**Solar-powered high-altitude unmanned aircraft: demonstrator**

**Who and why**
- A research group wants to show that a small unmanned aircraft can stay up on sunlight and do some of the work of a satellite: relay data and carry a small instrument.

**Flight targets**
- Payload: 0.3 kg.
- Flying mass before payload: 11.8 kg.
- Endurance: 50 hours without landing, in mid-latitude summer.
- Ceiling: 9 km.
- Electrical power in level flight near the ground: 105 W.
- All control surfaces must reach and hold full travel at airspeeds up to 8 m/s near the ground.

**Size and handling**
- Span no more than 10.5 m, to stand assembled in our hangar.
- Comes apart for a van: no piece longer than 3.2 m.
- Takes off from and lands on mown grass or tarmac on its own wheels. Propellers stay at least 300 mm clear of the ground.
- One person can make the motors safe by hand, and charge the aircraft without opening it.

**Environment**
- From +45 °C on the ground in full sun to -45 °C at height.
- Damp grass and grit on the ground. No flights in rain or icing.

**Links**
- Telemetry in the 868 MHz band, and a satellite data link beyond its range.

**Volume and cost**
- Two aircraft a year.
- A premium research product: performance comes before price. Any tooling must still make sense for two a year.
- Processes and suppliers are open.

**Design reasoning**

**Sunlight against weight**

Energy sets the size, so I start there. With payload the aircraft weighs 12.1 kg, or 119 N. A wing of 9.5 by 0.9 m has 8.5 m². At a lift coefficient of 0.8 it flies at 5.3 m/s. I assume a glide ratio of 14, half the electrical power reaching the air as thrust, and 15 W for electronics. Drag is 8.5 N, thrust power 45 W, and the total 105 W, or 2.5 kWh a day.

Twenty flexible laminates of 37 W give 740 W. With about 6.5 hours' worth of full sun, a summer day yields 4.8 kWh. A wing three-quarters as long, with fifteen laminates, would give 3.6 kWh. It flies faster, so even at the brief's mass it takes 119 W, or 2.9 kWh. That leaves 0.7 kWh, while a daily climb to 9 km takes about 0.6 and the packs' heaters up to 0.7. So I keep the 9.5 m. The van rules out two long halves; four panels at 2350 mm pitch have three joints, which can take two booms and a pod.

On each panel four laminates lie on the front of the upper surface and a fifth behind them, clear of the aileron, all bonded to a covering that runs whole beneath them. Each panel has its own power tracker, so a shaded or failed panel doesn't pull down the others.

**Hanging the weight where the lift is**

Four lithium-ion packs weigh 3.56 kg. In a central pod they would be simple to wire, but a load W at mid-span bends the wing by about W × span / 8. The pod with payload, some 0.8 kg, gives 9 N m; packs there would add 41 N m. I put one pack in each of four nacelles, with its motor in front and a wheel leg below, so most weight hangs under its own share of lift. At 3 g the pod's bending is 28 N m, or 36 MPa in the 45 x 44 mm carbon spar.

The nacelles also solve balance. Their packs centre about 246 mm ahead of the leading edge. At the spar instead, they would move the centre of mass aft by 3.56 × 486 / 14.2 = 122 mm, about 14% of the chord. I estimate it at 28%, and want it near 30.

One propeller with the disc area of four 381 mm ones would be 762 mm across and, even at 300 mm clearance, need legs about 100 mm longer. Four small outrunners drive directly, without gearboxes. Each needs about 0.09 N m in cruise; it is rated at 0.3 and limited to 0.4 at 16 A.

The panels slide together on carbon joiners, 143 mm into each spar with 0.1 mm clearance. A rear pin fixes the incidence. Ribs are laser-cut birch plywood: 1 mm trusses at up to 234 mm spacing, and 1.5 mm where they carry bolts. Covering is 0.023 mm polyester. Moulded carbon fairings and fittings would be lighter, but need moulds for two aircraft a year. Carbon therefore comes as bought tube, and odd-shaped fittings are sintered nylon, which needs no tooling and allows 0.8 mm walls.

**Two tails on thin booms**

A single tail would hang from the middle, where I don't want weight. Two booms at the outer panel joints spread it, and their tails can also steer the wing's twist. Each boom is a 40 x 39.2 mm carbon keel inside a 0.3 mm polycarbonate fairing, vacuum-formed over a plug.

The tailplane moves as a whole, on a pivot 85 mm into its 400 mm chord. Stalled at 8 m/s it carries 39.2 Pa × 0.47 m² × 0.9 = 16.6 N, about 75 mm behind the pivot: 1.25 N m. A servo peaks at 0.6 N m, so direct linkage fails. A 16 mm arm on a 40 mm horn gives 1.5 N m. The same force bends the keel by 34 N m at the rear frame, or 70 MPa.

Ailerons and rudders use the same servo at 1:1. A stalled aileron needs 39 Pa × 0.109 m² × 0.9 × 0.075 m = 0.29 N m, and a rudder less. One servo type serves all six surfaces, and each unplugs beside its seat.

Each boom hangs on four M4 bolts. I estimate 44 N on each rear bolt in level flight; a stalled tailplane adds about 100 N. The ribs there are shear webs between the bolt lines, but a side load on the fin would bend them out of plane. A nylon brace from the bolt posts to the spar takes that.

**Ninety degrees of temperature**

Polycarbonate shrinks far more than carbon. Over the 1.95 m behind the rear frame, a drop of 65 K takes up about 8 mm. The boom shell is therefore held lengthwise only around the two main frames and slides at the tail, where 9 mm of its 17 mm overlap remains in the cold. The tailplane spar is ground to 11.9 mm, since its plastic bushes close by about 0.07 mm; 0.09 mm of play remains.

Each pack sits in a foam jacket with a 12 W heater, and charges only above 0 °C.

**Wheels, wires and assembly**

Four 170 mm wheels stand under the nacelles and two 40 mm wheels under the fins. At 3 g a leg takes 104 N. Its 121 mm lever to the brace gives 12.6 N m, or 217 MPa in the 10 x 8 mm carbon leg. Sealed ball bearings suit wet grass.

A power and data bus runs behind the spar, with sockets facing down at each panel joint. Leads have loops, so plugs are made while a nacelle or hull still hangs below the wing. The pod carries the 868 MHz and satellite modems, on a plywood beam reached by drawing off the nose.

I build and cover the panels first, then bolt on nacelles, join the panels, and raise the booms and pod. Propellers go on last. For service, the cowl draws forward and the pack follows it.

**What the brief gets**

Mass is missed: I estimate 13.4 kg plus 0.45 kg of wire, against 11.8. Plywood, nylon and polycarbonate are the price of avoiding moulds. The larger nylon parts, except the pod's nose cone over the satellite antenna, must become moulded carbon; what that saves of the excess, at least 2.1 kg, is to be worked out. Would the group accept the rest? The payload of 0.3 kg has a place on the free face of the pod's tray. The modems and the navigation receiver take three of the board's ports, so a fourth gives the payload 5 V and data, through the slot in the tray. Its draw must fit in the 15 W for electronics.

Power is missed as well. At about 14.2 kg with payload, the same working gives 129 W, not 105; it falls with the mass.

Fifty hours is to be tested, and is the main risk. A night of 8.5 hours takes 1.1 kWh. The packs give about 0.8, and the glide from 9 km saves perhaps 0.5. They can't carry a night at height alone. By day, flight, charging and climb take about 3.5 of 4.8 kWh, before the heaters and the extra power that thin air asks. Sixteen laminates would leave only 0.3, which four heaters eat in six hours. So each panel, whose tracker charges only its own pack, has the fifth laminate and a 200 W tracker: 0.96 kWh a day in all, for 0.26 kg. Of the 1.3 kWh left, the heaters can take 0.7, and thin air has the rest. By night the packs and the glide leave about 0.2 kWh, or four hours of full heating; whether that keeps the packs warm enough is to be tested.

The 9 km ceiling is to be tested. Level flight there needs about 200 W, within the cells' noon output and the motors' torque.

Reaching full control travel at 8 m/s is met, for the tailplane on peak torque. Holding it there is missed, except briefly: the tailplane needs 1.25 N m against a continuous rating of 0.75. The aileron's 0.29 against 0.3 is no real margin, so holding it is to be tested. All six servos need a continuous rating of at least 0.6 N m, a fifth above the tailplane's 1.25 × 16 / 40 = 0.5, and seats to suit; their weight and current, and their room in the fins and the tail brackets, are to be worked out. The tailplane has no mass balance, and flutter needs a test.

Span is met at 9.5 m. The longest piece is a boom with its tailplane, 2.73 m: met. Propeller clearance is met, at 391 mm with the booms level and more at rest. Take-off and landing on grass and tarmac are to be tested: the wheels have neither brakes nor steering, and the tail wheels run on plain bores. The outer two main wheels need separate brakes, to steer and to stop it short of people: the tail wheels can't swivel, and an inner wheel has too short a lever to skid them round. The brakes' weight is to be worked out.

Handling is met. One plug in the pod opens all four motor switches but leaves the servos live; a plug in each nacelle isolates its pack, and the charger uses the same socket. Both links are fitted; their range is to be tested. The temperature range is allowed for in the sliding fits and heaters, but is to be tested. Protection from damp and grit isn't shown: each nacelle has an open air slot right under its tracker board, which needs a coating, and wear in the tail wheels' bores is to be tested. Cost is not costed; two aircraft a year need only simple forming plugs, plus those carbon moulds; whether the moulds make sense for so few is to be worked out.

The model that follows doesn't have the moulded carbon, the stronger servos, the brakes or the boards' coating. All of them hold up its release, and so does the group's answer on mass and the power that goes with it.

design.py (build123d, millimetres) builds the pieces and their assembly, and ends with product, the parts list, where each made piece names the folder of its shop programs. Its other words: bodies: what moves as one, the first standing still; joins: how the copies of a body hold; joints: a tree, each at 0 in the pose drawn; loops: pins that close a linkage; rolls: how it runs on the floor; cables: drawn only; order: each copy with the way it comes from, and how far; show: about six seconds of the product at work; along: threaded on before the wire is fixed; yearly: how many are made in a year; spec: the ratings, loads, sizes and flows of such a product; drives: what moves each axis; tools: tool points with their payload. Part 1 of 4:

FILE: design.py
"""Solar-electric high-altitude demonstrator. x runs along the span, y aft from the leading edge, z up from the main tyres.
It is laid out with its booms level, and then set down on all six wheels."""

import math
from bisect import bisect
from collections import defaultdict
from functools import cache
from itertools import accumulate

from build123d import *


# ---- stock and fits
GLUE, LAP = 0.2, 12  # play of a glued round seat, on the diameter, and its length where it carries load
FILM = 0.023  # polyester covering
LIGHT_PLY, PLY, HORN_PLY = 1, 1.5, 2
WALL = 0.8
SHELL = 0.3
FLAT = 1  # straight between two arcs of a section
M2_CLEAR, M3_CLEAR, M4_CLEAR = 2.2, 3.4, 4.5
INSERT_D, INSERT_L, SMALL_INSERT_D, SMALL_INSERT_L = 5, 8, 3, 4  # brass inserts M4 x 8 and M2 x 4
SADDLE_INSERT_D, SADDLE_INSERT_L = 4, 6  # brass insert M3 x 6
VENT_D = 3  # every covered bay breathes, or the climb would burst it
GROMMET_GROOVE = 1
TAPPING_D, TAPPING_PILOT, TAPPING_CLEAR, TAPPING_L = 2.2, 1.8, 2.5, 6.5

# ---- wing
PANEL = 2350  # pitch of the panels, nacelles and pylons
JOINT_GAP = 14  # between two panels, under the band
HALF = (PANEL - JOINT_GAP) / 2
CHORD, WING_TILT, WING_Z = 900, 2, 636  # the flat underside slopes by the tilt; the chord line stands at 4 degrees
WING_FLAT = 783
WING_ARCS = [(600, 4), (400, 5), (100, 10), (93, 9), (14, 103), (121, 9), (121, 9), (121, 10), *[(470, 2.5)] * 2, (440, 3, 11), (240, 2), *[(470, 2.5)] * 4, (1500, 2, 33), (450, 1), (1700, 2.5, 4), (1800, 0.5), *[(1800, 3)] * 3]  # radius, angle and flat: a Clark Y section
WEDGE = sum(arc[1] for arc in WING_ARCS) - 180  # at the trailing edge
SPAR_D, SPAR_BORE, SPAR_Y, SPAR_Z = 45, 44, 240, 44
OUTER_SPAR_D = 44.8  # a ply less on the same mandrel: an outer panel carries its own pack and leg, and hardly bends
JOINER_D, JOINER_BORE, JOINER_L = 43.9, 42.7, 300  # as strong as the spar
PIN_D, PIN_BORE, PIN_L = 8, 6, 40  # incidence pin
RIB_PITCH, RIB_CAP, RIB_INSET = 234, 6, 0.15
STRUT, MAIN_STRUT, WINDOW_R = 5, 8, 2.5
NOSE_WINDOW, OPEN_BAY, BOLT_WINDOW = ((28, 125), (28, 70, 125)), ((125, 212), (125, 170, 212)), ((305,), (305, 380))  # lower and upper nodes of each window
TRUSS_MIDDLE = [((305, 460), (380,)), ((460,), (380, 460, 535)), ((460, 605), (535,))]
TRUSS = [NOSE_WINDOW, OPEN_BAY, BOLT_WINDOW, *TRUSS_MIDDLE]
TRUSS_AFT = [((605,), (535, 665)), ((605, 720), (665,)), ((782, 862), (782,))]
CABLE_WINDOW, SERVO_WINDOW = ((266, 305), (266, 305)), ((605,), (535, 605))
WEB_HOLE_Y, WEB_HOLE_Z, WEB_HOLE_D, UPPER_HOLE_Z, UPPER_HOLE_D = 168, 45, 60, 72, 30  # lighten the shear web ahead of the spar and over the harness
HALF_RIB_BACK = 315  # the second rib over a nacelle ends behind the rear bolt
HARNESS_Y, HARNESS_Z = 282, 34  # way of the harness behind the spar
NOSE_SHEET, NOSE_LOWER, NOSE_UPPER, FILM_LOWER, FILM_UPPER = 0.1, 36, 34, 8, 12  # where the nose shell ends and the films begin
EDGE_W, TONGUE_W, TONGUE_T = 6, 20, 0.8  # trailing edge strips, rebated for the ribs
BOLT_Y, BOLT_X, POST_OFFSET = (125, 305), 18, 9.5  # M4 bolts of pylons and nacelles
POST_FOOT, POST_W, POST_H, WELL_D = 6, 12, 86, 8
DIAGONAL_D, DIAGONAL_REACH, DIAGONAL_SLEEVE = 6, 70, 16  # of a spar brace: its arms, its sleeve's distance from the bolts, and that sleeve's length
SHOE_WALL, SHOE_H, SHOE_LIFT, SHOE_LEAD = 1.5, 12, 0.5, 0.5  # round a post's foot, clear of the lower film
SPAR_FLANGE, PIN_FLANGE = 58, 24  # of the sleeves that pass a rib's load to the spar or pin
FEED_D = 20  # cable hole over the nacelle
BUS_SOCKET_D, BUS_PLUG_D, BUS_PLUG_H, BUS_BOOT, SOCKET_PLATE, SOCKET_H = 12, 14, 9, 14, 1.5, 16  # the bus sockets face down into the pylon
TAPE_W, TAPE_LIFT, TAPE_PAST = 54, 0.75, 15  # over the wells of the nacelle's bolts
BAND_W, BAND_T, BAND_LIFT, BAND_LOWER = 64, 0.05, 0.05, 6
MODULE_W, MODULE_X, MODULE_Y = 545, (295, 865), 22  # solar laminates, either side of a panel's middle
CELL, CELL_GAP, CELL_COLUMNS, CELL_ROWS = 125, 4, 4, 3
CELL_T, MODULE_T, BACKING_T = 0.1, 0.05, 0.6  # thinned wafers, which bend round the nose; both cover films; self-adhesive foam, which cushions the cells over the ribs
MODULE_GIRTH = CELL_ROWS * (CELL + CELL_GAP) + CELL_GAP
LEAD_D = 6  # junction button under a laminate
MODULE_GAP, RIBBON_X, RIBBON_W = 12, 20, 6  # ahead of a panel's aft laminate, and the two ribbons that cross it
TIP_Y = (2, 5, 12, 25, 50, 100, 180, 270, 400, 550, 700, 800, 888)
TIP_BULGE = 0.53  # of the local thickness
TIP_SEAT_T, TIP_SEAT_W, TIP_SEAT_Y = 5, 8, (12, 18, 25, 37, 50, 75, 100, 140, 180, 270, 400, 550, 700, 775, 820)  # foam spigot inside the cap's rim

# ---- controls
AILERON_X, AILERON_L, AILERON_R, AILERON_SKIN = 700, 722, 19, 0.05  # the middle, from the middle of its panel
AILERON_POSE = {-1: 17, 1: 4}  # degrees down
COVE_Y, COVE_LIP, COVE_HOLE_D, COVE_HOLES = 727, 746, 28, 16  # the holes lighten the web, four to a bay
SHAFT_D, SHAFT_BORE, END_PLAY, BUSH_FLANGE = 6, 5, 0.2, 1  # hinge shafts; the end play is set with shims as the ribs are glued
HINGE_HOLE = 8 + GLUE  # for a flanged bush 6 x 8
LINK, ARM, ARM_PLANE = 110, 28, 12  # between a pushrod's pins; radius of arm and horn; servo lugs to arm
TAIL_ARM, TAIL_HORN = 16, 40  # the tailplane's linkage gears its servo down 2.5 to 1
SERVO_RATED, SERVO_PEAK, SERVO_SPEED = 0.3, 0.6, 350
SOCKET_OUT = 3  # of a servo's socket, from the wall that holds it
SERVO_L, SERVO_W, SERVO_DEPTH, SERVO_MID, SERVO_SCREWS, SERVO_LUG = 30, 10, 22, 7.5, (-10.5, 25.5), 1.6
SERVO_BOSS_D, SERVO_BOSS_L = 5.6, 6  # round the inserts for a servo's screws
SERVO_FRAME = (44, 19)  # the mount round an aileron's servo, as deep as the bosses
SERVO_SOCKET, SERVO_PLUG = (10, 5, 14), (8, 3, 8)  # each servo unplugs beside its seat; the plug stands out by its last size
AILERON_SOCKET_Y, AILERON_SOCKET_Z, RUDDER_SOCKET_Y, RUDDER_LEAD_Y, TAIL_SOCKET = 613, -6, 135, 117, (14, -22)
KEEPER_R, KEEPER_L, KEEPER_T = 9, 9.5, 1.5  # the screw that keeps an aileron's shaft in, and the lug under it
CLEVIS_D, CLEVIS_L, CLEVIS_SEAT, CLEVIS_PIN, PUSHROD_D = 6, 22, 13, 2, 3
EYE_D, EYE_R = 2.1, 3.5
HATCH_REACH, HATCH_LAP, ARM_SWING = 36, 5, 16  # openings about a servo's shaft
WING_HATCH_W, FIN_HATCH_W, FIN_HATCH_FRONT = 120, 66, 110
AILERON_RANGE, RUDDER_RANGE, TAILPLANE_RANGE, TAILPLANE_POSE = 25, 25, 15, -2

# ---- tails
TAIL_CHORD, TAIL_NOSE, TAIL_ARCS = 400, (3, 62), [(40, 14), (150, 7), (500, 4), (700, 3), (1500, 3)]
TAIL_WEDGE = 2 * (TAIL_NOSE[1] + sum(angle for _, angle in TAIL_ARCS) - 90)
FLAP_INSET, TAIL_SHELL, TAIL_RIB_PITCH = 0.05, 24, 147
TAIL_SPAR_D, TAIL_SPAR_BORE = 12, 11
PIVOT_PLAY = 0.1  # ground off the tailplane's spar, since its plastic bushes shrink on the carbon in the cold
FIN_Y, FIN_SPAR, FIN_BACK, RUDDER_R = 1725, 70, 284, 6.5
FIN_BOTTOM, LOWER_FIN_H, UPPER_FIN_Z, UPPER_FIN_H = 135, 302, 578, 590
LOWER_RUDDER_TOP, UPPER_RUDDER_FOOT = 443, 565
FIN_CABLE_D = 15
PIVOT_Y, PIVOT_Z, PIVOT_CHORD, PIVOT_HALF = 2280, 572, 85, 11.8  # the pivot lies ahead of the tailplane's aerodynamic centre
SADDLE_DROP, SADDLE_T, SADDLE_HALF, SADDLE_SCREW, SADDLE_PILOT = 11.5, 2.5, 17, 13, 6  # the pivot block on the bracket's deck
BRACKET_WALL, BRACKET_DRAIN = 1.2, 5  # of the pylon under that deck
TAILPLANE_ROOT, TAILPLANE_HALF = 20, UPPER_FIN_H
TAIL_HORN_X, DRIVE_ROD_D, DRIVE_ROD_Y = 14, 4, 55
TAIL_WHEEL_D, TAIL_WHEEL_W, TAIL_WHEEL_EDGE, TAIL_WHEEL_Y, TAIL_WHEEL_Z, WIRE_D, WIRE_BEND = 40, 8, 3, 1962, 81, 4, 8
WIRE_PLUG_L, COLLAR_D, COLLAR_L, EDGE_BREAK = 36, 8, 4, 0.3

# ---- booms and pod: rows of y, bottom, top, half width and fullness, about the keel
KEEL_Z, KEEL_D, KEEL_BORE, TAIL_TUBE_D, TAIL_TUBE_BORE = 500, 40, 39.2, 28, 27.2  # the keel alone carries the tail; the shells only fair it
WAIST = (-68, 84, 45, 2.8)
BOOM_FRONT, BOOM_END, POD_FRONT = 95, 2250, 5
NOSE = ((-230, 33, 43, 4, 2), (-226, 22, 54, 13, 2), (-215, 10, 63, 21, 2.1), (-190, -10, 73, 30, 2.3), (-140, -38, 81, 38, 2.5), (-70, -60, 84, 44, 2.7), (-12, *WAIST), (-0.15, *WAIST))
BOOM = ((BOOM_FRONT, *WAIST), (400, *WAIST), (800, *WAIST), (1200, -64, 76, 41, 2.8), (1720, -56, 54, 32, 2.8), (BOOM_END, -44, 36, 24, 2.8))
POD = ((POD_FRONT, *WAIST), (180, *WAIST), (340, *WAIST), (450, -62, 84, 37, 2.8), (550, -48, 82, 23, 3), (600, -36, 76, 12, 4), (615, -22, 66, 8, 5))
SEAM, SHELL_SEAT = 0.1, SHELL + 0.15  # a plain rim is trimmed short of the centre plane; glue line inside a shell
SEAM_LAP, SEAM_STEP, LAP_DRAFT, END_DRAFT = 5.5, SHELL + 0.1, 3, 3  # the left half laps over the right one, which is lower by the step
SLIP, SLIP_GAP, SLIP_SPIGOT, SLIP_TRAVEL = 0.4, 5, 22, 11  # a boom's shell is fast at the main frames only; its end slides 8 forward in the cold and 4 aft in the sun
WAY_X, WAY_Z, WAY_D = 12, 29, 12  # cable ways of the tail's frames; they pass a servo socket
SPIGOT_L, NOSE_SCREW_Y, WAIST_Z = 13, 7, (WAIST[0] + WAIST[1]) / 2
FORMER_Y = (700, 1080, 1440)
FRAME_W, FRAME_WEB, INSERT_Z, PYLON_BOLTS = 10, 1.2, 71, {"Front pylon bolt": 70, "Rear pylon bolt": 65}
FRAME_STRUT_X, FRAME_STRUT_W = 12.2, 2.5  # from the keel's socket up to the bolts
SOCKET_L, TUBE_STOP = 24, 8
TRAY_X, TRAY_H, TRAY_T, TRAY_TONGUE = {"boom": -1, "pod": -15}, 56, 2, 40
FLANGE_W, FLANGE_TIP, TRAY_WAY = 20, 8, (-3, 14)  # the pod's tray is the web of an I-beam; y and z of its cable slot
NODE_L, NODE_W, BOARD_T, PAD_T = 70, 48, 1.6, 4
NODE_Y = {"boom": 45, "pod": -45}
NODE_SOCKETS = {"bus -": (29, 11), "bus +": (29, -11), "port 1": (16, -18), "port 2": (2, -18), "port 3": (-12, -18), "air data": (-26, -18), "arming": (-26, 18), "port 4": (16, 18)}  # the last is the payload's
POD_UNITS = {"Radio modem": 32, "Navigation receiver": 88, "Satellite modem": -110}  # along the pod's tray, in reach with the nose cone off
PITOT_D, PITOT_OUT, PITOT_SEAT, PITOT_SENSOR = 4, 40, 18, (18, 14, 16)  # in the tip of the pod's nose
THROAT_D = 18  # cable hole under the pylon
PYLON_FRONT, PYLON_END = 8, {"boom": 760, "pod": 585}
PYLON_NOSE, PYLON_TAIL_R, PYLON_TAPER = ((22, 50), (45, 22)), 1.5, {"boom": 9.3, "pod": 17.3}  # in plan: radius and angle of the nose's first arcs; each flank's angle at the tail
PYLON_WEB, PYLON_SLEEVE_D = 2, 8.5
PYLON_FACE, PYLON_BACK = BOLT_Y[0] - PYLON_WEB / 2, BOLT_Y[1] + PYLON_WEB / 2  # the box that carries the load; its fairings lap over it
FAIRING_T, FAIRING_GAP = 0.25, 0.6  # polyester sheet; it stands clear of wing and hull, so that their flexing does not load it
FAIRING_Z, FAIRING_H = 110, 100  # middle and height of the strip that it is cut from
MAST_D, MAST_BORE, MAST_FOOT, MAST_TOP = 5, 3, 606, 785
STUB_Y, STUB_HOLE, ARMING_Y, ARMING_HOLE = 153, 6.5, 70, 8.1
STUB_SEAT = 0.3  # glue line under the aerial's foot and under its nut

# ---- nacelles: rows as above, then the height of the widest line, about the thrust line
NACELLE_Z = 582
BARREL_D, BARREL_BORE, BARREL_FRONT, BARREL_BACK = 80, 79.2, -355, 20
NACELLE = ((-62, -42, 42, 42, 2, 0), (-40, -42, 43, 42, 2, 0), (30, -42, 66, 42, 2.05, 0), (90, -41, 84, 42, 2.15, 0), (200, -35, 84, 41, 2.3, 6), (316, -25, 78, 38, 2.3, 14),
           (480, -8, 66, 28, 2.2, 24), (590, 10, 56, 14, 2.1, 30), (630, 24, 42, 4, 2, 33))
NACELLE_SPLIT = 316
NACELLE_WEB, BARREL_SEAT, FRAME_SLOT, FRAME_SLOT_Z = 1.5, 6, (40, 16), -21  # the slot lightens and drains the front frame
COLLAR_FRONT, COLLAR_BACK, COLLAR_R, COWL_SEAT, COWL_SPIGOT = -372, -325, 41.3, 39.5, 15
COWL = ((41, COLLAR_FRONT), (39.8, -440), (35, -490), (28, -520))  # radius and y
COWL_SCREW_Y, COWL_SCREWS = -364, (90, 210, 330)
FIREWALL_Y, FIREWALL_T, FIREWALL_D, FIREWALL_KEY = -495, 2.5, 63, 5
MOTOR_D, MOTOR_H, MOTOR_BASE, MOTOR_STATOR, MOTOR_HOLES, MOTOR_FOOT, PROP_HOLES, PROP_SHAFT = 46.4, 25, 39.9, 40, 25, 4, 12, 4  # outrunner 4010
PROP_SEAT_D, PROP_STUD, PROP_BOSS, BELL_CAP = 18, 5, 4, 2.5  # the bell's boss is tapped through, 6.5 deep
PROP_SEAT = MOTOR_H + PROP_BOSS
PROP_D, PROP_PITCH, PROP_HUB_D, PROP_HUB_H = 381, 300, 24, 8
BLADE = ((8, 14), (28, 19), (50, 28), (75, 34), (100, 33), (125, 29), (150, 23), (172, 16), (PROP_D / 2, 6))  # radius and chord
PROP_POSE = (70, 80, 75, 85)
SPINNER_D, SPINNER_H = 34, 27
PROP_PLATE_D, PROP_PLATE_T = 31, 2.5  # under the heads of the propeller's screws
SHELF_Z, CONTROLLER_Y, CONTROLLER = -27, -418, (24, 45, 8)
CONTROLLER_Z = SHELF_Z - 5.4
PACK_L, CELL_D, FOAM_T, SQUEEZE = 205, 18.6, 10, 3
JACKET_BORE, JACKET_L = 54, 198
STOP_FRONT = COLLAR_FRONT + COWL_SPIGOT  # the cowl presses stop, pad, pack and pad against the rear stop
STOP_PLAY = 1.4  # of the front stop in the collar
STOP_HOLES, STOP_HOLE_D = 48, 17  # circle and size of the stops' lightening holes
PACK_FRONT = STOP_FRONT + PLY + FOAM_T - SQUEEZE
STOP_BACK = PACK_FRONT + PACK_L + FOAM_T - SQUEEZE
BARREL_LEADS, BARREL_LEAD_Z, CHANNEL_W, CHANNEL_Z = {"heater": -5.5, "battery": -2, "motor": 2, "throttle": 5.5}, -35.5, 16, -33  # x of the leads that are taped along the barrel's floor
PACK_PLUG, CONTROLLER_PLUG, CONTROLLER_PLUG_Y, PLUG_PINS = (16, 9, 17), (14, 7, 14), -403, 6  # both are pulled from the front, with the cowl drawn off
ISOLATOR_X, ISOLATOR_Y, POCKET_D = -34, 70, 22  # the pack's plug lies sunk in the nacelle's side
SLACK_Y, COWL_SLACK_Y = 140, -455  # how far forward the spare length of the wing's and the cowl's leads is laid
AIR_SLOTS, INSERT_SINK = (165, 275), 0.15
TRACKER_L, TRACKER_W, TRACKER_Y, TRACKER_Z, TRACKER_HOLES = 112, 52, 198, -14, (44, 104)
TRACKER_SOCKETS = {"battery": (-10, -50), "motor": (10, -50), "throttle": (20, -39), "solar -": (21, -25), "solar +": (21, -12), "heater": (-20, 1), "bus -": (-9, 50), "bus +": (9, 50), "aileron": (-20, 37)}

# ---- landing gear
LEG_Y, LEG_Z, LEG_RAKE, LEG_L, LEG_D, LEG_BORE = -340, -41, 8, 414, 10, 8  # its top, about the thrust line
KNEE_AT, KNEE_D, BRACE_D, BRACE_BORE, BRACE_Y, BRACE_SEAT = 290, 21, 7, 5, -40, 10
FORK_ANGLE, FORK_NOSE, FORK_W, FORK_T, FORK_BOLTS = 24, 80, 27.2, 1.6, 26
WHEEL_D, TYRE_D, SPOKES = 170, 20, 6
SPOKE_W, SPOKE_ROOT, SPOKE_TIP = 2.5, 10, 4
HUB_D, HUB_L, HUB_BORE, HUB_FLANGE, HUB_FLANGE_T = 12, 16, 7.5, 14, 1
AXLE_D, AXLE_L, BEARING_D, BEARING_W = 4, 30, 9, 4  # ball bearing 684 on a shoulder screw
FORK_OUTSIDE = FORK_W + 2 * FORK_T  # longer than the shoulder, so the nut clamps plates, spacers and inner rings
BEARING_SEAT = BEARING_D - 0.01  # N7
SPACER_D, AXLE_HOLE, SPACER_L, BEARING_GAP = 5.8, AXLE_D + 0.1, (FORK_W - HUB_L) / 2, HUB_L - 2 * BEARING_W

LOW = (Align.CENTER, Align.CENTER, Align.MIN)
HIGH = (Align.CENTER, Align.CENTER, Align.MAX)
X, Y, Z = Vector(1, 0, 0), Vector(0, 1, 0), Vector(0, 0, 1)


# ================================================================ sections and lofts
class Aerofoil:
    """A section of flats and arcs that runs clockwise: from the lower trailing edge, round the nose, to the upper one. Places on it are girths."""

    def __init__(self, start, heading, first, arcs):
        self.runs, self.length, point, way = [], 0, Vector(start), math.radians(heading)
        runs = [run for radius, angle, *flat in arcs for run in ((radius * math.radians(angle), radius), (sum(flat) or FLAT, 0))]
        for length, radius in [(first, 0), *runs[:-1], (None, 0)]:
            length = length or (start[0] - point.X) / math.cos(way)  # the last flat ends over the start
            self.runs.append((self.length, length, radius, point, way))
            self.length += length
            point, way = self.state(self.length)
        self.nose = self.solve(lambda s: -math.cos(self.state(s)[1]), 0, self.length)

    @classmethod
    def symmetric(cls, chord, nose, arcs):
        """From the arcs of one side, nose first."""
        point, way = Vector(0, 0), math.pi / 2
        for radius, angle in (nose, *arcs):
            turned = way - math.radians(angle)
            corner = point + Vector(math.sin(way) - math.sin(turned), math.cos(turned) - math.cos(way)) * radius
            point, way = corner + Vector(math.cos(turned), math.sin(turned)) * FLAT, turned
        flat = (chord - corner.X) / math.cos(way)
        return cls((chord, -corner.Y - flat * math.sin(way)), 180 - math.degrees(way), flat, [*arcs[::-1], (nose[0], 2 * nose[1]), *arcs])

    @classmethod
    def flap(cls, parent, radius, wedge, lean):
        """The rear of a parent section, with a round nose about its hinge. lean turns its lower flat."""
        flat = radius / math.tan(math.radians(wedge / 2)) - (parent.at(parent.length) - parent.at(0)).length / math.tan(math.radians(wedge))
        start = Vector(flat, -radius).rotate(Axis.Z, lean)
        return cls((start.X, start.Y), 180 + lean, flat, [(radius, 180 + wedge)])

    @staticmethod
    def solve(f, plus, minus):
        for _ in range(44):
            middle = (plus + minus) / 2
            plus, minus = (middle, minus) if f(middle) > 0 else (plus, middle)
        return plus

    def state(self, girth):
        begin, _, radius, point, way = next((r for r in reversed(self.runs) if r[0] <= girth), self.runs[0])
        if not radius:
            return point + Vector(math.cos(way), math.sin(way)) * (girth - begin), way
        turned = way - (girth - begin) / radius
        return point + Vector(math.sin(way) - math.sin(turned), math.cos(turned) - math.cos(way)) * radius, turned

    def at(self, girth, out=0.0):
        point, way = self.state(girth)
        return point + Vector(-math.sin(way), math.cos(way)) * out

    @cache
    def lower(self, y):
        return self.solve(lambda s: self.at(s).X - y, 0, self.nose)

    @cache
    def upper(self, y):
        return self.solve(lambda s: self.at(s).X - y, self.length, self.nose)

    def floor(self, y):
        return self.at(self.lower(y)).Y

    def roof(self, y):
        return self.at(self.upper(y)).Y

    def tangent(self, girth, x=0.0):
        """The plane that touches a surface of this section, facing out."""
        point, way = self.state(girth)
        return Plane((x, point.X, point.Y), x_dir=X, z_dir=(0, -math.sin(way), math.cos(way)))

    def between(self, a, b):
        """The flats and arcs from girth a to girth b, as (from, to, radius)."""
        return [(max(a, s), min(b, s + length), radius) for s, length, radius, _, _ in self.runs if min(b, s + length) - max(a, s) > 1e-6]

    def edges(self, a, b, out):
        return [Edge.make_three_point_arc(*(self.at(s, out) for s in (p, (p + q) / 2, q))) if radius else Edge.make_line(self.at(p, out), self.at(q, out)) for p, q, radius in self.between(a, b)]

    def area(self, back=None, out=0.0):
        """What the section encloses ahead of y = back."""
        a, b = (self.lower(back), self.upper(back)) if back else (0, self.length)
        return facing(self.edges(a, b, out) + [Edge.make_line(self.at(b, out), self.at(a, out))])

    def strip(self, a, b, inner, thickness):
        """A sheet that lies on the section from girth a to girth b."""
        outer = inner + thickness
        return facing(self.edges(a, b, inner) + self.edges(a, b, outer) + [Edge.make_line(self.at(s, inner), self.at(s, outer)) for s in (a, b)])

    def edge_corners(self):
        """The strip that fills the trailing edge; its tongue runs forward under the ribs."""
        shoulder, tongue = EDGE_W, EDGE_W + TONGUE_W
        corners = self.at(tongue), self.at(0), self.at(self.length), self.at(self.length - shoulder), self.at(shoulder, -TONGUE_T), self.at(tongue, -TONGUE_T)
        return [(p.X, p.Y) for p in corners]

    def rib(self, inset, back=None):
        """A rib's outline: cut off at y = back, or fitted into the trailing edge's rebate."""
        if back:
            return self.area(back, -inset)
        shoulder, tongue = EDGE_W, EDGE_W + TONGUE_W
        rebate = [self.at(self.length - shoulder, -inset), self.at(shoulder, -TONGUE_T), self.at(tongue, -TONGUE_T), self.at(tongue, -inset)]
        rebate[0] = self.at(self.length - shoulder) + (rebate[1] - self.at(self.length - shoulder)).normalized() * inset
        end = self.solve(lambda s: self.at(s, -inset).X - rebate[0].X, self.length, self.nose)
        return facing(self.edges(tongue, end, -inset) + [Edge.make_line(a, b) for a, b in zip([self.at(end, -inset), *rebate[1:]], rebate[1:])])


def facing(edges):
    face = Face(Wire.combine(edges, 1e-5)[0])
    return face if face.normal_at().Z > 0 else -face


def section(y, bottom, top, half, power, waist, parting=None, step=0.0):
    """A rounded outline across the aircraft at y, widest at the waist. power: 2 is an ellipse, 3 is fuller. Its -x side is lower by step, above and below.
    With parting, only what lies beyond that x; a negative one carries crown and belly on to there, with draft."""
    base, slope, edges = max(parting or 0, 0), math.tan(math.radians(LAP_DRAFT)) * ((parting or 0) < 0), []
    for wide, drop in ((half - base, 0), (-half, step)):
        points = []
        for high in (top - drop - waist, bottom + drop - waist):
            turns = [k * math.pi / 400 for k in range(201)]
            fine = [Vector(base + wide * math.sin(t) ** (2 / power), y, waist + high * max(math.cos(t), 0) ** (2 / power)) for t in turns]
            run = [0, *accumulate((b - a).length for a, b in zip(fine, fine[1:]))]
            spots = [(bisect(run, s := run[-1] * k / 7) - 1, s) for k in range(7)]
            points.append([fine[i] + (fine[i + 1] - fine[i]) * ((s - run[i]) / (run[i + 1] - run[i])) for i, s in spots])
        ways = [(X * math.copysign(1, way * wide) - Z * slope) * (q[1] - q[0]).length for q, way in zip(points, (1, -1))]
        edges.append(Edge.make_spline([*points[0], Vector(base + wide, y, waist), *points[1][::-1]], ways, parameters=list(range(15)), scale=False))
    if parting is None:
        return Wire(edges + [Edge.make_line(edges[0] @ end, edges[1] @ end) for end in (0, 1) if step])
    corners = [(base, y, bottom), *([(parting, y, bottom + parting * slope), (parting, y, top - parting * slope)] if parting < 0 else []), (base, y, top)]
    return Wire([edges[0], *(Edge.make_line(a, b) for a, b in zip(corners, corners[1:]))])


def even(rows, count):
    """Rows at even steps, on curves that pass through the given ones and never overshoot them."""
    rows = [(*r[:5], r[5] if len(r) > 5 else (r[1] + r[2]) / 2) for r in rows]
    steps = [math.hypot(b[0] - a[0], max(abs(v - u) for u, v in zip(a[1:4], b[1:4]))) for a, b in zip(rows, rows[1:])]
    rates = [[(v - u) / h for u, v in zip(a, b)] for a, b, h in zip(rows, rows[1:], steps)]
    slopes = [rates[0], *([2 * p * q / (p + q) if p * q > 0 else 0 for p, q in zip(a, b)] for a, b in zip(rates, rates[1:])), rates[-1]]
    out = []
    for i in range(count):
        s, k = i * sum(steps) / (count - 1), 0
        while k < len(steps) - 1 and s > steps[k]:
            s, k = s - steps[k], k + 1
        t, h = s / steps[k], steps[k]
        out.append([(1 + 2 * t) * (1 - t) ** 2 * a + t * (1 - t) ** 2 * h * p + t * t * (3 - 2 * t) * b + t * t * (t - 1) * h * q for a, b, p, q in zip(rows[k], rows[k + 1], slopes[k], slopes[k + 1])])
    return out


def row_at(rows, y, wall=0.0):
    fine = even(rows, 200)
    a, b = next((a, b) for a, b in zip(fine, fine[1:]) if b[0] >= y - 1e-6)
    y, bottom, top, half, power, waist = (u + (v - u) * (y - a[0]) / (b[0] - a[0]) for u, v in zip(a, b))
    return y, bottom + wall, top - wall, half - wall, power, waist


@cache
def hull(rows, wall=0.0, parting=None, past=(1, 1), count=30):
    """A smooth body through rows. With wall, the room inside it: this runs past an open end by past, and stops short of a closed one (past 0)."""
    rows = even(rows, count)
    if wall:
        near = [(rows[max(k - 1, 0)], rows[min(k + 1, count - 1)]) for k in range(count)]
        rows = [[r[0], *(r[i] + way * wall * math.hypot(1, (b[i] - a[i]) / (b[0] - a[0])) for i, way in ((1, 1), (2, -1), (3, -1))), *r[4:]] for r, (a, b) in zip(rows, near)]
        for end, inner, way, beyond in ((0, 1, -1, past[0]), (-1, -2, 1, past[1])):
            share = (way * (beyond or -1.3 * wall)) / (rows[inner][0] - rows[end][0])
            rows[end] = [u + (v - u) * share for u, v in zip(rows[end], rows[inner])]
    sections = [section(*r, parting) for r in rows]
    if parting is not None and not past[1]:  # the closed end of a formed half leans for draft
        sections[-1] = sections[-1].rotate(Axis((0, rows[-1][0], 0), Z), -END_DRAFT)
    return Solid.make_loft(sections)


def bulkhead(rows, y, wall, step=SEAM_STEP):
    """The outline that fits inside a hull at y, as a sketch in x and z."""
    return facing(Plane.XZ.to_local_coords(section(0, *row_at(rows, y, wall)[1:], step=step)).edges())


def underlap(rows, closed=False):
    """The rows of a right half, which goes inside the left one's lap."""
    return tuple((y - SEAM_STEP * (closed and y == rows[-1][0]), bottom + SEAM_STEP, top - SEAM_STEP, *rest) for y, bottom, top, *rest in rows)


def across(y):
    """A sketch plane in x and z at y; it faces forward."""
    return Plane.XZ.offset(-y)


def along(point, way):
    """A plane at a point of the centre plane that faces the given way."""
    return Plane(point, x_dir=X, z_dir=way)


TILTED = Vector(CHORD, 0).rotate(Axis.Z, -WING_TILT)
WING = Aerofoil((TILTED.X, TILTED.Y), 180 - WING_TILT, WING_FLAT, WING_ARCS)
AILERON = Aerofoil.flap(WING, AILERON_R, WEDGE, 0)
AILERON_HINGE = TILTED - AILERON.at(0).rotate(Axis.Z, -WING_TILT)
AILERON_BAY = AILERON_L / 2 + END_PLAY + 2 * BUSH_FLANGE
AILERON_SERVO = AILERON_HINGE - Vector(LINK, 0).rotate(Axis.Z, -WING_TILT)
TAIL = Aerofoil.symmetric(TAIL_CHORD, TAIL_NOSE, TAIL_ARCS)
RUDDER = Aerofoil.flap(TAIL, RUDDER_R, TAIL_WEDGE, TAIL_WEDGE / 2)
RUDDER_HINGE = TAIL_CHORD - RUDDER.at(0).X
RUDDER_SERVO, RUDDER_HORN_Z = RUDDER_HINGE - LINK, UPPER_FIN_Z + PLY + ARM_PLANE
RUDDER_END = PLY + BUSH_FLANGE + END_PLAY
UPPER_RUDDER_H = UPPER_FIN_Z + UPPER_FIN_H - RUDDER_END - UPPER_RUDDER_FOOT
LOWER_RUDDER_H = LOWER_RUDDER_TOP - FIN_BOTTOM - RUDDER_END
FIN_POST_Y, RUDDER_POST_Y = FIN_Y + FIN_SPAR, FIN_Y + RUDDER_HINGE
TAIL_TUBE_L = round(RUDDER_POST_Y - FIN_POST_Y) - 2 * TUBE_STOP
KEEL_FRONT, BRACKET_Y, FIN_CABLE = BOLT_Y[0] - 12, BOOM_END + SLIP_GAP, RUDDER_SOCKET_Y
SHAFT_FRONT = AILERON_X - AILERON_BAY - 6  # inner end of an aileron's shaft, from the middle of its panel
TIP = tuple((y, WING.floor(y) + RIB_INSET, WING.roof(y) - RIB_INSET, TIP_BULGE * (WING.roof(y) - WING.floor(y)), 2) for y in TIP_Y)

LEG_TOP, LEG_WAY = Vector(0, LEG_Y, LEG_Z), (-Z).rotate(Axis.X, LEG_RAKE)
KNEE, LEG_FOOT = LEG_TOP + LEG_WAY * KNEE_AT, LEG_TOP + LEG_WAY * LEG_L
BRACE_TOP = Vector(0, BRACE_Y, LEG_Z - 4)
BRACE_WAY = (BRACE_TOP - KNEE).normalized()
BRACE_L = round((BRACE_TOP - KNEE).length) - BRACE_SEAT - 3
FORK_WAY = Y.rotate(Axis.X, -FORK_ANGLE)
TRAIL = (NACELLE_Z + LEG_FOOT.Z - WHEEL_D / 2) / math.sin(math.radians(FORK_ANGLE))
WIRE_PATH = [Vector(0, FIN_POST_Y, FIN_BOTTOM + WIRE_PLUG_L), Vector(0, FIN_POST_Y, FIN_BOTTOM - 10), Vector(-18, TAIL_WHEEL_Y, TAIL_WHEEL_Z), Vector(10, TAIL_WHEEL_Y, TAIL_WHEEL_Z)]


class Skin:
    """A sheet bent to a section from one girth to another, and as long as span. Holes are (x, girth, diameter), slots (x, width, from girth, to girth).
    On a symmetric section its ends may be trimmed: rims lists (girth, least x, most x) along one flank, up to the nose."""

    def __init__(self, foil, girths, inner, thickness, span, holes=(), slots=(), rims=()):
        self.foil, self.girths, self.inner, self.thickness, self.span, self.holes, self.slots, self.rims = foil, girths, inner, thickness, span, holes, slots, rims


def skin(sheet):
    with BuildPart() as part:
        with BuildSketch(Plane.YZ.offset(-sheet.span / 2)):
            add(sheet.foil.strip(*sheet.girths, sheet.inner, sheet.thickness))
        extrude(amount=sheet.span)
        for x, girth, d in sheet.holes:
            with Locations(sheet.foil.tangent(girth, x)):
                Cylinder(d / 2, 1, mode=Mode.SUBTRACT)
        for x, width, *girths in sheet.slots:
            with BuildSketch(Plane.YZ.offset(x - width / 2)):
                add(sheet.foil.strip(*girths, -0.5, 1))
            extrude(amount=width, mode=Mode.SUBTRACT)
        for end, way in ((1, -1), (2, 1)) if sheet.rims else ():
            with BuildSketch():
                with BuildLine():
                    rim = Spline(*[(row[end], sheet.foil.at(row[0], sheet.inner + sheet.thickness / 2).X) for row in sheet.rims])
                    back, front, out = rim @ 0 + rim % 0 * -2, rim @ 1 + rim % 1 * 2, X * way * sheet.span
                    Polyline(rim @ 0, back, back + out, front + out, front, rim @ 1)
                make_face()
            extrude(amount=sheet.span, both=True, mode=Mode.SUBTRACT)
    return part.part


def edge_strip(foil, length):
    with BuildPart() as strip:
        with BuildSketch(Plane.YZ):
            Polygon(*foil.edge_corners(), align=None)
        extrude(amount=length)
    return strip.part


def batten(width, length, holes=0):
    """A plywood web that closes a section at its rear, with so many lightening holes."""
    with BuildPart() as web:
        with BuildSketch(Plane.XZ):
            Rectangle(length, width, align=(Align.MIN, Align.CENTER))
            with Locations((2 * VENT_D, 0)):
                Circle(VENT_D / 2, mode=Mode.SUBTRACT)
            if holes:
                with Locations((length / 2, 0)), GridLocations(length / holes, 0, holes, 1):
                    Circle(COVE_HOLE_D / 2, mode=Mode.SUBTRACT)
        extrude(amount=-LIGHT_PLY)
    return web.part


def truss_window(foil, lower, upper, cap, strut):
    """The opening between the struts that join nodes on the lower and the upper cap."""
    nodes = [foil.at(s, strut / 2 - cap) for s in [*map(foil.lower, lower), *map(foil.upper, upper[::-1])]]
    with BuildSketch() as window:
        Polygon(*[(p.X, p.Y) for p in nodes], align=None)
        offset(amount=-strut / 2, kind=Kind.INTERSECTION)
        fillet(window.vertices(), WINDOW_R)
    return window.sketch


def servo_cutout():
    with BuildSketch() as cutout:
        with Locations((SERVO_MID, 0)):
            Rectangle(SERVO_L + 0.4, SERVO_W + 0.4)
        with Locations(*[(x, 0) for x in SERVO_SCREWS]):
            Circle(M2_CLEAR / 2)
    return cutout.sketch


# ================================================================ wing, about the underside's plane at the leading edge
def wing_rib(thickness, back, windows, stout=(), holes=(), servo=False):
    """The stout windows have wider struts; holes are (centre, diameter)."""
    with BuildPart() as rib:
        with BuildSketch(Plane.YZ):
            add(WING.rib(RIB_INSET, back))
            for window in [*windows, *stout]:
                add(truss_window(WING, *window, RIB_CAP, MAIN_STRUT if window in stout else STRUT), mode=Mode.SUBTRACT)
            for centre, d in [((SPAR_Y, SPAR_Z), SPAR_D + GLUE), *holes]:
                with Locations(centre):
                    Circle(d / 2, mode=Mode.SUBTRACT)
            if servo:
                with Locations(Location(AILERON_SERVO, (0, 0, -WING_TILT))):
                    add(servo_cutout(), mode=Mode.SUBTRACT)
                with Locations((AILERON_SOCKET_Y, AILERON_SOCKET_Z)):
                    Rectangle(SERVO_SOCKET[1] + GLUE, SERVO_SOCKET[0] + GLUE, mode=Mode.SUBTRACT)
        extrude(amount=thickness)
    return rib.part


def make_rib():
    return wing_rib(LIGHT_PLY, None, [*TRUSS, CABLE_WINDOW, *TRUSS_AFT], holes=[(AILERON_HINGE, 2 * (AILERON_R - RIB_CAP))])


WEB_HOLES = [((WEB_HOLE_Y, WEB_HOLE_Z), WEB_HOLE_D), ((HARNESS_Y, HARNESS_Z), FEED_D), ((HARNESS_Y, UPPER_HOLE_Z), UPPER_HOLE_D)]


def make_main_rib():
    """Carries two bolts of a pylon or nacelle; it is a full shear web from one, past the spar, to the other."""
    return wing_rib(PLY, None, [*TRUSS_MIDDLE, *TRUSS_AFT], [NOSE_WINDOW, BOLT_WINDOW], [*WEB_HOLES, (AILERON_HINGE, HINGE_HOLE)])


def make_half_rib():
    """Stands beside a main rib, and carries the nacelle's other two bolts."""
    return wing_rib(PLY, HALF_RIB_BACK, [], [NOSE_WINDOW], WEB_HOLES)


def make_cheek_rib():
    """At each end of an aileron, and at the tip."""
    return wing_rib(PLY, None, [*TRUSS, CABLE_WINDOW, *TRUSS_AFT], holes=[(AILERON_HINGE, HINGE_HOLE), (AILERON_HINGE - X * KEEPER_R, TAPPING_CLEAR)])


def make_short_rib():
    return wing_rib(LIGHT_PLY, COVE_Y, [*TRUSS, CABLE_WINDOW, *TRUSS_AFT[:2]])


def make_servo_rib():
    return wing_rib(PLY, COVE_Y, [*TRUSS, CABLE_WINDOW, SERVO_WINDOW], servo=True)


def make_servo_mount():
    """A closed frame round the servo's case, glued behind its rib, with two inserts."""
    with BuildPart() as mount:
        with BuildSketch():
            with Locations((SERVO_MID, 0)):
                RectangleRounded(*SERVO_FRAME, 4)
                RectangleRounded(SERVO_L + 0.6, SERVO_W + 0.6, 1, mode=Mode.SUBTRACT)
        extrude(amount=-SERVO_BOSS_L)
        with Locations(*[(x, 0) for x in SERVO_SCREWS]):
            CounterBoreHole(M2_CLEAR / 2, SMALL_INSERT_D / 2, SMALL_INSERT_L)
    return mount.part


def bolt_post(side):
    """Carries an M4 bolt from the rib beside it; the driver reaches down its well."""
    with BuildPart() as post:
        with BuildSketch(Plane.XY.offset(-1)):
            Circle(WELL_D / 2 + WALL)
            with Locations((side * POST_OFFSET / 2, 0)):
                Rectangle(POST_OFFSET, 1.2)
            with Locations((side * (POST_OFFSET - WALL / 2), 0)):
                Rectangle(WALL, MAIN_STRUT + 2)
        extrude(amount=POST_H + 1)
        with Locations((side * (POST_OFFSET - POST_W / 2) / 2, 0, POST_FOOT)):
            Box(POST_OFFSET + POST_W / 2, POST_W, POST_FOOT + 1, align=HIGH)
        split(bisect_by=along((0, 0, 0), Z.rotate(Axis.X, -WING_TILT)), keep=Keep.TOP)
        with Locations((0, 0, POST_H)):
            CounterBoreHole(M4_CLEAR / 2, WELL_D / 2, POST_H - POST_FOOT)
    return post.part


def make_left_post():
    return bolt_post(1)


def make_right_post():
    return bolt_post(-1)


def spar_brace(side):
    """Two diagonals from the feet of a boom's bolt posts to a sleeve on the spar; they take the fin's side load, which would bend the end rib out of its plane.
    x is 0 at the bolts, and the shoes end on the rib, which lies to that side."""
    hub, bore, seat = Vector(-side * DIAGONAL_REACH, SPAR_Y, SPAR_Z), (SPAR_D + GLUE) / 2, (POST_W + GLUE) / 2
    from_rib = (Align.MAX if side > 0 else Align.MIN, Align.CENTER)
    with BuildPart() as brace:
        with Locations(Plane(hub, x_dir=Z, z_dir=X)):
            Cylinder(bore + SHOE_WALL, DIAGONAL_SLEEVE)
        for y in BOLT_Y:
            foot, sole = Vector(0, y, WING.floor(y) + POST_FOOT / 2), Plane((side * POST_OFFSET, y, WING.floor(y) + SHOE_LIFT))
            diagonal = hub + Vector(0, y - SPAR_Y, foot.Z - SPAR_Z).normalized() * (bore - DIAGONAL_D / 3) - foot
            with Locations(Plane(foot, z_dir=diagonal)):
                Cylinder(DIAGONAL_D / 2, diagonal.length, align=LOW)
            with Locations(sole):
                Box(POST_OFFSET + seat + SHOE_WALL, 2 * (seat + SHOE_WALL), SHOE_H, align=(*from_rib, Align.MIN))
            with BuildSketch(sole.offset(SHOE_H - SHOE_LEAD)) as pocket:
                Rectangle(POST_OFFSET + seat, 2 * seat, align=from_rib)
            extrude(amount=-2 * SHOE_H, mode=Mode.SUBTRACT)
            extrude(pocket.sketch, amount=SHOE_LEAD, taper=-45, mode=Mode.SUBTRACT)
        with Locations(Plane(hub, x_dir=Z, z_dir=X)):
            Hole(bore)
        chamfer(brace.edges().filter_by(GeomType.CIRCLE).filter_by(lambda edge: math.isclose(edge.radius, bore)), SHOE_LEAD)
    return brace.part


def make_left_spar_brace():
    return spar_brace(1)


def make_right_spar_brace():
    return spar_brace(-1)


def flanged_sleeve(bore, flange, boss=None):
    """Glued on a rib's face and round a tube."""
    with BuildPart() as sleeve:
        Cylinder(flange / 2, WALL, align=LOW)
        Cylinder(bore / 2 + WALL, LAP, align=LOW)
        if boss:
            with Locations(boss):
                Cylinder(2.75, TAPPING_L, align=LOW)
                Hole(TAPPING_PILOT / 2)
        Hole(bore / 2)
    return sleeve.part


def make_spar_collar():
    return flanged_sleeve(SPAR_D + GLUE, SPAR_FLANGE)


def make_pin_socket():
    return flanged_sleeve(PIN_D + GLUE, PIN_FLANGE)


def make_tip_socket():
    """Takes the head of an aileron's shaft, and the screw that keeps it."""
    return flanged_sleeve(PIN_D + GLUE, PIN_FLANGE + 2, (0, -KEEPER_R))


def make_shaft_head():
    """Glued on the outer end of an aileron's shaft before it goes in; z points into the wing."""
    with BuildPart() as head:
        with BuildSketch():
            with Locations((0, -KEEPER_R / 2)):
                SlotCenterToCenter(KEEPER_R, PIN_D + 3, rotation=90)
            with Locations((0, -KEEPER_R)):
                Circle(TAPPING_CLEAR / 2, mode=Mode.SUBTRACT)
        extrude(amount=-KEEPER_T)
        Cylinder(PIN_D / 2, LAP, align=LOW)
        Hole((SHAFT_D + GLUE) / 2)
    return head.part


def make_socket_bracket():
    """Holds a bus socket over its hole in the lower film; its back is glued to the end rib."""
    with BuildPart() as bracket:
        Box(2 * POST_OFFSET, 20, SOCKET_PLATE, align=LOW)
        with Locations((POST_OFFSET - WALL / 2, 0)):
            Box(WALL, 20, SOCKET_H, align=LOW)
        for y in (-10, 10 - WALL):
            with BuildSketch(across(y)):
                Polygon((-POST_OFFSET, 0), (POST_OFFSET, 0), (POST_OFFSET, SOCKET_H), (-POST_OFFSET, SOCKET_PLATE), align=None)
            extrude(amount=-WALL)
        Hole((BUS_SOCKET_D + GLUE) / 2)
    return bracket.part


def post_x(side):
    """Bolt lines of a panel whose tip lies to that side (0: an inner panel)."""
    return [-BOLT_X, BOLT_X, *(end * (PANEL / 2 - BOLT_X) for end in (-1, 1) if end != side)]


def hatch_girths(foil, servo, lap=0, front=None):
    return foil.lower(servo + HATCH_REACH + lap), foil.lower((front or servo - HATCH_REACH) - lap)


def hatch(foil, servo, width, arm_x, front=None):
    """A self-adhesive patch over a servo's opening, with a slot for the arm; it peels off, and an angled key then reaches the screws."""
    slot = arm_x, 2 * HORN_PLY, foil.lower(servo + ARM_SWING), foil.lower(servo - ARM_SWING)
    return Skin(foil, hatch_girths(foil, servo, HATCH_LAP, front), BAND_LIFT, BAND_T, width + 2 * HATCH_LAP, slots=[slot])


def horn_slot(foil, x):
    return x, HORN_PLY + 0.4, foil.lower(26), foil.lower(2)


def upper_film(side):
    """Whole from edge to edge, so that it holds every rib's cap; the laminates are bonded onto it all over."""
    wells = [(x, WING.upper(y), WELL_D + 0.5) for x in post_x(side) for y in BOLT_Y]
    buttons = [(way * x, WING.upper(HARNESS_Y), LEAD_D + 2) for x in MODULE_X for way in (-1, 1)]
    bay = [(side * AILERON_X, 2 * AILERON_BAY, WING.upper(COVE_LIP), WING.length)] if side else []
    return Skin(WING, (WING.upper(FILM_UPPER), WING.length), 0, FILM, 2 * HALF, wells + buttons, bay)


def lower_film(side):
    holes = [(x, WING.lower(y), M4_CLEAR) for x in post_x(side) for y in BOLT_Y] + [(0, WING.lower(HARNESS_Y), FEED_D)]
    holes += [(x, WING.lower(HARNESS_Y), BUS_SOCKET_D + 0.5) for x in post_x(side) if abs(x) > BOLT_X]
    bay = [(side * AILERON_X, 2 * AILERON_BAY, 0, WING.lower(COVE_LIP)), (side * AILERON_X, WING_HATCH_W, *hatch_girths(WING, AILERON_SERVO.X))] if side else []
    return Skin(WING, (0, WING.lower(FILM_LOWER)), 0, FILM, 2 * HALF, holes, bay)


def joint_band(holes=()):
    return Skin(WING, (WING.lower(BAND_LOWER), WING.length), BAND_LIFT, BAND_T, BAND_W, holes)


def tail_nose(span):
    return Skin(TAIL, (TAIL.lower(TAIL_SHELL), TAIL.upper(TAIL_SHELL)), -NOSE_SHEET, NOSE_SHEET, span)


FIN_HATCH_X = HATCH_LAP + FIN_HATCH_W / 2  # above the fin's foot
SKINS = {
    "Nose shell": Skin(WING, (WING.lower(NOSE_LOWER), WING.upper(NOSE_UPPER)), -NOSE_SHEET, NOSE_SHEET, 2 * HALF),
    "Inner upper film": upper_film(0), "Left upper film": upper_film(1), "Right upper film": upper_film(-1),
    "Inner lower film": lower_film(0), "Left lower film": lower_film(1), "Right lower film": lower_film(-1),
    "Joint band": joint_band(), "Centre band": joint_band([(0, WING.upper(BOLT_Y[0]), MAST_D + 0.5)]),
    "Joint strip": Skin(WING, (0, WING.lower(BOLT_Y[1] + PYLON_SLEEVE_D)), BAND_LIFT, BAND_T, BAND_W),
    "Aileron skin": Skin(AILERON, (0, AILERON.length), 0, AILERON_SKIN, AILERON_L, slots=[horn_slot(AILERON, 0)]),
    "Well tape": Skin(WING, (WING.upper(BOLT_Y[0] - TAPE_PAST), WING.upper(BOLT_Y[1] + TAPE_PAST)), TAPE_LIFT, BAND_T, TAPE_W),
    "Wing hatch": hatch(WING, AILERON_SERVO.X, WING_HATCH_W, 0), "Fin hatch": hatch(TAIL, RUDDER_SERVO, FIN_HATCH_W, PLY + ARM_PLANE - FIN_HATCH_X, FIN_HATCH_FRONT),
    "Upper fin skin": Skin(TAIL, (TAIL.lower(FIN_BACK), TAIL.upper(FIN_BACK)), 0, FILM, UPPER_FIN_H, slots=[(FIN_HATCH_X - UPPER_FIN_H / 2, FIN_HATCH_W, *hatch_girths(TAIL, RUDDER_SERVO, 0, FIN_HATCH_FRONT))]),
    "Lower fin skin": Skin(TAIL, (TAIL.lower(FIN_BACK), TAIL.upper(FIN_BACK)), 0, FILM, LOWER_FIN_H),
    "Long tail nose": tail_nose(UPPER_FIN_H), "Short tail nose": tail_nose(LOWER_FIN_H),
    "Upper rudder skin": Skin(RUDDER, (0, RUDDER.length), 0, FILM, UPPER_RUDDER_H, slots=[horn_slot(RUDDER, RUDDER_HORN_Z - UPPER_RUDDER_FOOT - UPPER_RUDDER_H / 2)]),
    "Lower rudder skin": Skin(RUDDER, (0, RUDDER.length), 0, FILM, LOWER_RUDDER_H),
    "Tailplane skin": Skin(TAIL, (0, TAIL.length), 0, FILM, TAILPLANE_HALF),
}


def make_nose_shell():
    return skin(SKINS["Nose shell"])


def make_inner_upper_film():
    return skin(SKINS["Inner upper film"])


def make_left_upper_film():
    return skin(SKINS["Left upper film"])


def make_right_upper_film():
    return skin(SKINS["Right upper film"])


def make_inner_lower_film():
    return skin(SKINS["Inner lower film"])


def make_left_lower_film():
    return skin(SKINS["Left lower film"])


def make_right_lower_film():
    return skin(SKINS["Right lower film"])

def make_joint_band():
    return skin(SKINS["Joint band"])


def make_centre_band():
    return skin(SKINS["Centre band"])


def make_joint_strip():
    return skin(SKINS["Joint strip"])


def make_well_tape():
    return skin(SKINS["Well tape"])


def make_wing_hatch():
    return skin(SKINS["Wing hatch"])


EDGES = {  # trailing edges: section and length
    "Inner trailing edge": (WING, 2 * HALF),
    "Outer trailing edge": (WING, HALF + AILERON_X - AILERON_BAY),
    "Tip trailing edge": (WING, HALF - AILERON_X - AILERON_BAY),
    "Aileron edge": (AILERON, AILERON_L),
    "Upper rudder edge": (RUDDER, UPPER_RUDDER_H),
    "Lower rudder edge": (RUDDER, LOWER_RUDDER_H),
    "Tailplane edge": (TAIL, TAILPLANE_HALF),
}


def make_inner_trailing_edge():
    return edge_strip(*EDGES["Inner trailing edge"])


def make_outer_trailing_edge():
    return edge_strip(*EDGES["Outer trailing edge"])


def make_tip_trailing_edge():
    return edge_strip(*EDGES["Tip trailing edge"])


COVE_TOP, COVE_BOTTOM = WING.roof(COVE_Y + LIGHT_PLY), WING.floor(COVE_Y)


def make_cove_web():
    return batten(round(COVE_TOP - COVE_BOTTOM - RIB_INSET, 1), 2 * AILERON_BAY, COVE_HOLES)


def shell_room(rows, past=(1, 1), count=30, lap=0):
    """The inside of the +x half of a formed shell."""
    return hull(rows, SHELL, -lap - SEAM if lap else 0, past, count)


def half_shell(rows, side, holes=(), past=(1, 1), count=30, lap=0):
    """Holes are (mouth, way, diameter) in the +x half. With a lap, its rim runs on so far past the centre plane."""
    with BuildPart() as half:
        add(hull(rows, 0, -lap - SEAM if lap else 0, past, count))
        split(bisect_by=Plane.YZ.offset(-lap or SEAM), keep=Keep.TOP)
        add(shell_room(rows, past, count, lap), mode=Mode.SUBTRACT)
        for mouth, way, d in holes:
            with Locations(Plane(mouth, z_dir=way)):
                Cylinder(d / 2, SHELL_HOLE_DEPTH, align=LOW, mode=Mode.SUBTRACT)
        if side < 0:
            mirror(half.part, about=Plane.YZ, mode=Mode.REPLACE)
    return half.part


SHELL_HOLE_DEPTH, TIP_SECTIONS = 14, 60


def make_left_tip_cap():
    return half_shell(TIP, 1, past=(0, 0), count=TIP_SECTIONS)


def make_right_tip_cap():
    return half_shell(TIP, -1, past=(0, 0), count=TIP_SECTIONS)


def make_tip_seat():
    """A foam spigot on the tip rib: the cap's rim is glued round it, and it gives as the cap shrinks in the cold."""
    rows = [row_at(TIP, y, SHELL_SEAT) for y in TIP_SEAT_Y]
    rises = [(y, waist, (top - waist) * math.sqrt(1 - (TIP_SEAT_T / half) ** 2)) for y, _, top, half, _, waist in rows]
    with BuildPart() as seat:
        with BuildSketch(Plane.YZ):
            for stations, inset, mode in ((rises, 0, Mode.ADD), (rises[2:-1], TIP_SEAT_W, Mode.SUBTRACT)):
                with BuildLine(mode=Mode.PRIVATE) as outline:
                    upper, lower = (Spline(*[(y, waist + way * (rise - inset)) for y, waist, rise in stations]) for way in (1, -1))
                    for end in (0, 1):
                        Line(upper @ end, lower @ end)
                add(facing(outline.edges()), mode=mode)
        extrude(amount=TIP_SEAT_T / 2, both=True)
    return seat.part


# ---------------------------------------------------------------- aileron, about its hinge
def flap_rib(foil, hole):
    with BuildPart() as rib:
        with BuildSketch(Plane.YZ):
            add(foil.rib(FLAP_INSET))
            Circle(hole / 2, mode=Mode.SUBTRACT)
            with Locations((10 * VENT_D, 0)):
                Circle(VENT_D / 2, mode=Mode.SUBTRACT)
        extrude(amount=LIGHT_PLY)
    return rib.part


def make_aileron_rib():
    return flap_rib(AILERON, HINGE_HOLE)


def make_aileron_edge():
    return edge_strip(*EDGES["Aileron edge"])


def make_aileron_skin():
    return skin(SKINS["Aileron skin"])


def flap_horn(radius):
    """Goes in through the skin, and is glued to the face of a rib."""
    with BuildPart() as horn:
        with BuildSketch(Plane.YZ):
            Polygon((-1, -ARM + 3), (2, -ARM - 2.5), (24, -radius), (24, radius / 2), (5, radius / 2), (5, -radius - 1), align=None)
            with Locations((0, -ARM)):
                Circle(EYE_R)
                Circle(EYE_D / 2, mode=Mode.SUBTRACT)
        extrude(amount=HORN_PLY / 2, both=True)
    return horn.part


def make_aileron_horn():
    return flap_horn(AILERON_R)


# ================================================================ tails; x runs along each surface's span
def tail_rib(thickness, back, spar, windows=(), hinge=False, servo=False, drive=False):
    with BuildPart() as rib:
        with BuildSketch(Plane.YZ):
            add(TAIL.rib(RIB_INSET, back))
            if hinge:
                with Locations(((back + RUDDER_HINGE) / 2 - 1, 0)):
                    Rectangle(RUDDER_HINGE - back + 2, 2 * RUDDER_R)
                with Locations((RUDDER_HINGE, 0)):
                    Circle(RUDDER_R)
                    Circle(HINGE_HOLE / 2, mode=Mode.SUBTRACT)
            if servo:
                with Locations(Location((RUDDER_SERVO, 0), 180)):
                    add(servo_cutout(), mode=Mode.SUBTRACT)
                with Locations((RUDDER_SOCKET_Y, 0)):
                    Rectangle(SERVO_SOCKET[0] + GLUE, SERVO_SOCKET[1] + GLUE, mode=Mode.SUBTRACT)
                with Locations((RUDDER_LEAD_Y, 0)):
                    Circle(WAY_D / 2, mode=Mode.SUBTRACT)
            if drive:
                with Locations((spar + DRIVE_ROD_Y, 0)):
                    Circle((DRIVE_ROD_D + GLUE) / 2, mode=Mode.SUBTRACT)
                with Locations((spar - DRIVE_ROD_Y, 0)):
                    Circle(VENT_D / 2, mode=Mode.SUBTRACT)
            with Locations((spar, 0)):
                Circle((TAIL_SPAR_D + GLUE) / 2, mode=Mode.SUBTRACT)
            for window in windows:
                add(truss_window(TAIL, window, window, 4, STRUT), mode=Mode.SUBTRACT)
        extrude(amount=thickness)
    return rib.part


def make_fin_rib():
    return tail_rib(LIGHT_PLY, FIN_BACK - LIGHT_PLY, FIN_SPAR, [(18, 58), (82, 150), (150, 215), (215, 275)])


def make_fin_root_rib():
    return tail_rib(PLY, FIN_BACK, FIN_SPAR, [(18, 58), (200, 275)], servo=True)


def make_fin_tip_rib():
    return tail_rib(PLY, FIN_BACK, FIN_SPAR, hinge=True)


def make_tailplane_rib():
    return tail_rib(LIGHT_PLY, None, PIVOT_CHORD, [(18, 73), (97, 165), (165, 235), (235, 285)])


def make_tailplane_root_rib():
    return tail_rib(PLY, None, PIVOT_CHORD, drive=True)


def make_tailplane_tip_rib():
    return tail_rib(PLY, None, PIVOT_CHORD)


def make_long_tail_nose():
    return skin(SKINS["Long tail nose"])


def make_short_tail_nose():
    return skin(SKINS["Short tail nose"])


FIN_WEB_W = round(2 * (TAIL.roof(FIN_BACK) - FLAP_INSET), 1)


def make_upper_fin_web():
    return batten(FIN_WEB_W, UPPER_FIN_H - 2 * PLY)


def make_lower_fin_web():
    return batten(FIN_WEB_W, LOWER_FIN_H - 2 * PLY)


def make_upper_fin_skin():
    return skin(SKINS["Upper fin skin"])


def make_fin_hatch():
    return skin(SKINS["Fin hatch"])


def make_lower_fin_skin():
    return skin(SKINS["Lower fin skin"])


def make_upper_rudder_skin():
    return skin(SKINS["Upper rudder skin"])


def make_lower_rudder_skin():
    return skin(SKINS["Lower rudder skin"])


def make_tailplane_skin():
    return skin(SKINS["Tailplane skin"])


def make_upper_rudder_edge():
    return edge_strip(*EDGES["Upper rudder edge"])


def make_lower_rudder_edge():
    return edge_strip(*EDGES["Lower rudder edge"])


def make_tailplane_edge():
    return edge_strip(*EDGES["Tailplane edge"])


def make_rudder_rib():
    return flap_rib(RUDDER, SHAFT_D + GLUE)


def make_rudder_horn():
    return flap_horn(RUDDER_R)


def make_tailplane_horn():
    """Rides on the spar; the drive rod keys it to both root ribs."""
    with BuildPart() as horn:
        with BuildSketch(Plane.YZ):
            Circle(TAIL_SPAR_D / 2 + 4)
            with Locations((DRIVE_ROD_Y / 2, 0)):
                SlotCenterToCenter(DRIVE_ROD_Y, 11)
            Circle((TAIL_SPAR_D + GLUE) / 2, mode=Mode.SUBTRACT)
            with Locations((TAIL_HORN, 0)):
                Circle(EYE_D / 2, mode=Mode.SUBTRACT)
            with Locations((DRIVE_ROD_Y, 0)):
                Circle((DRIVE_ROD_D + GLUE) / 2, mode=Mode.SUBTRACT)
        extrude(amount=HORN_PLY / 2, both=True)
    return horn.part
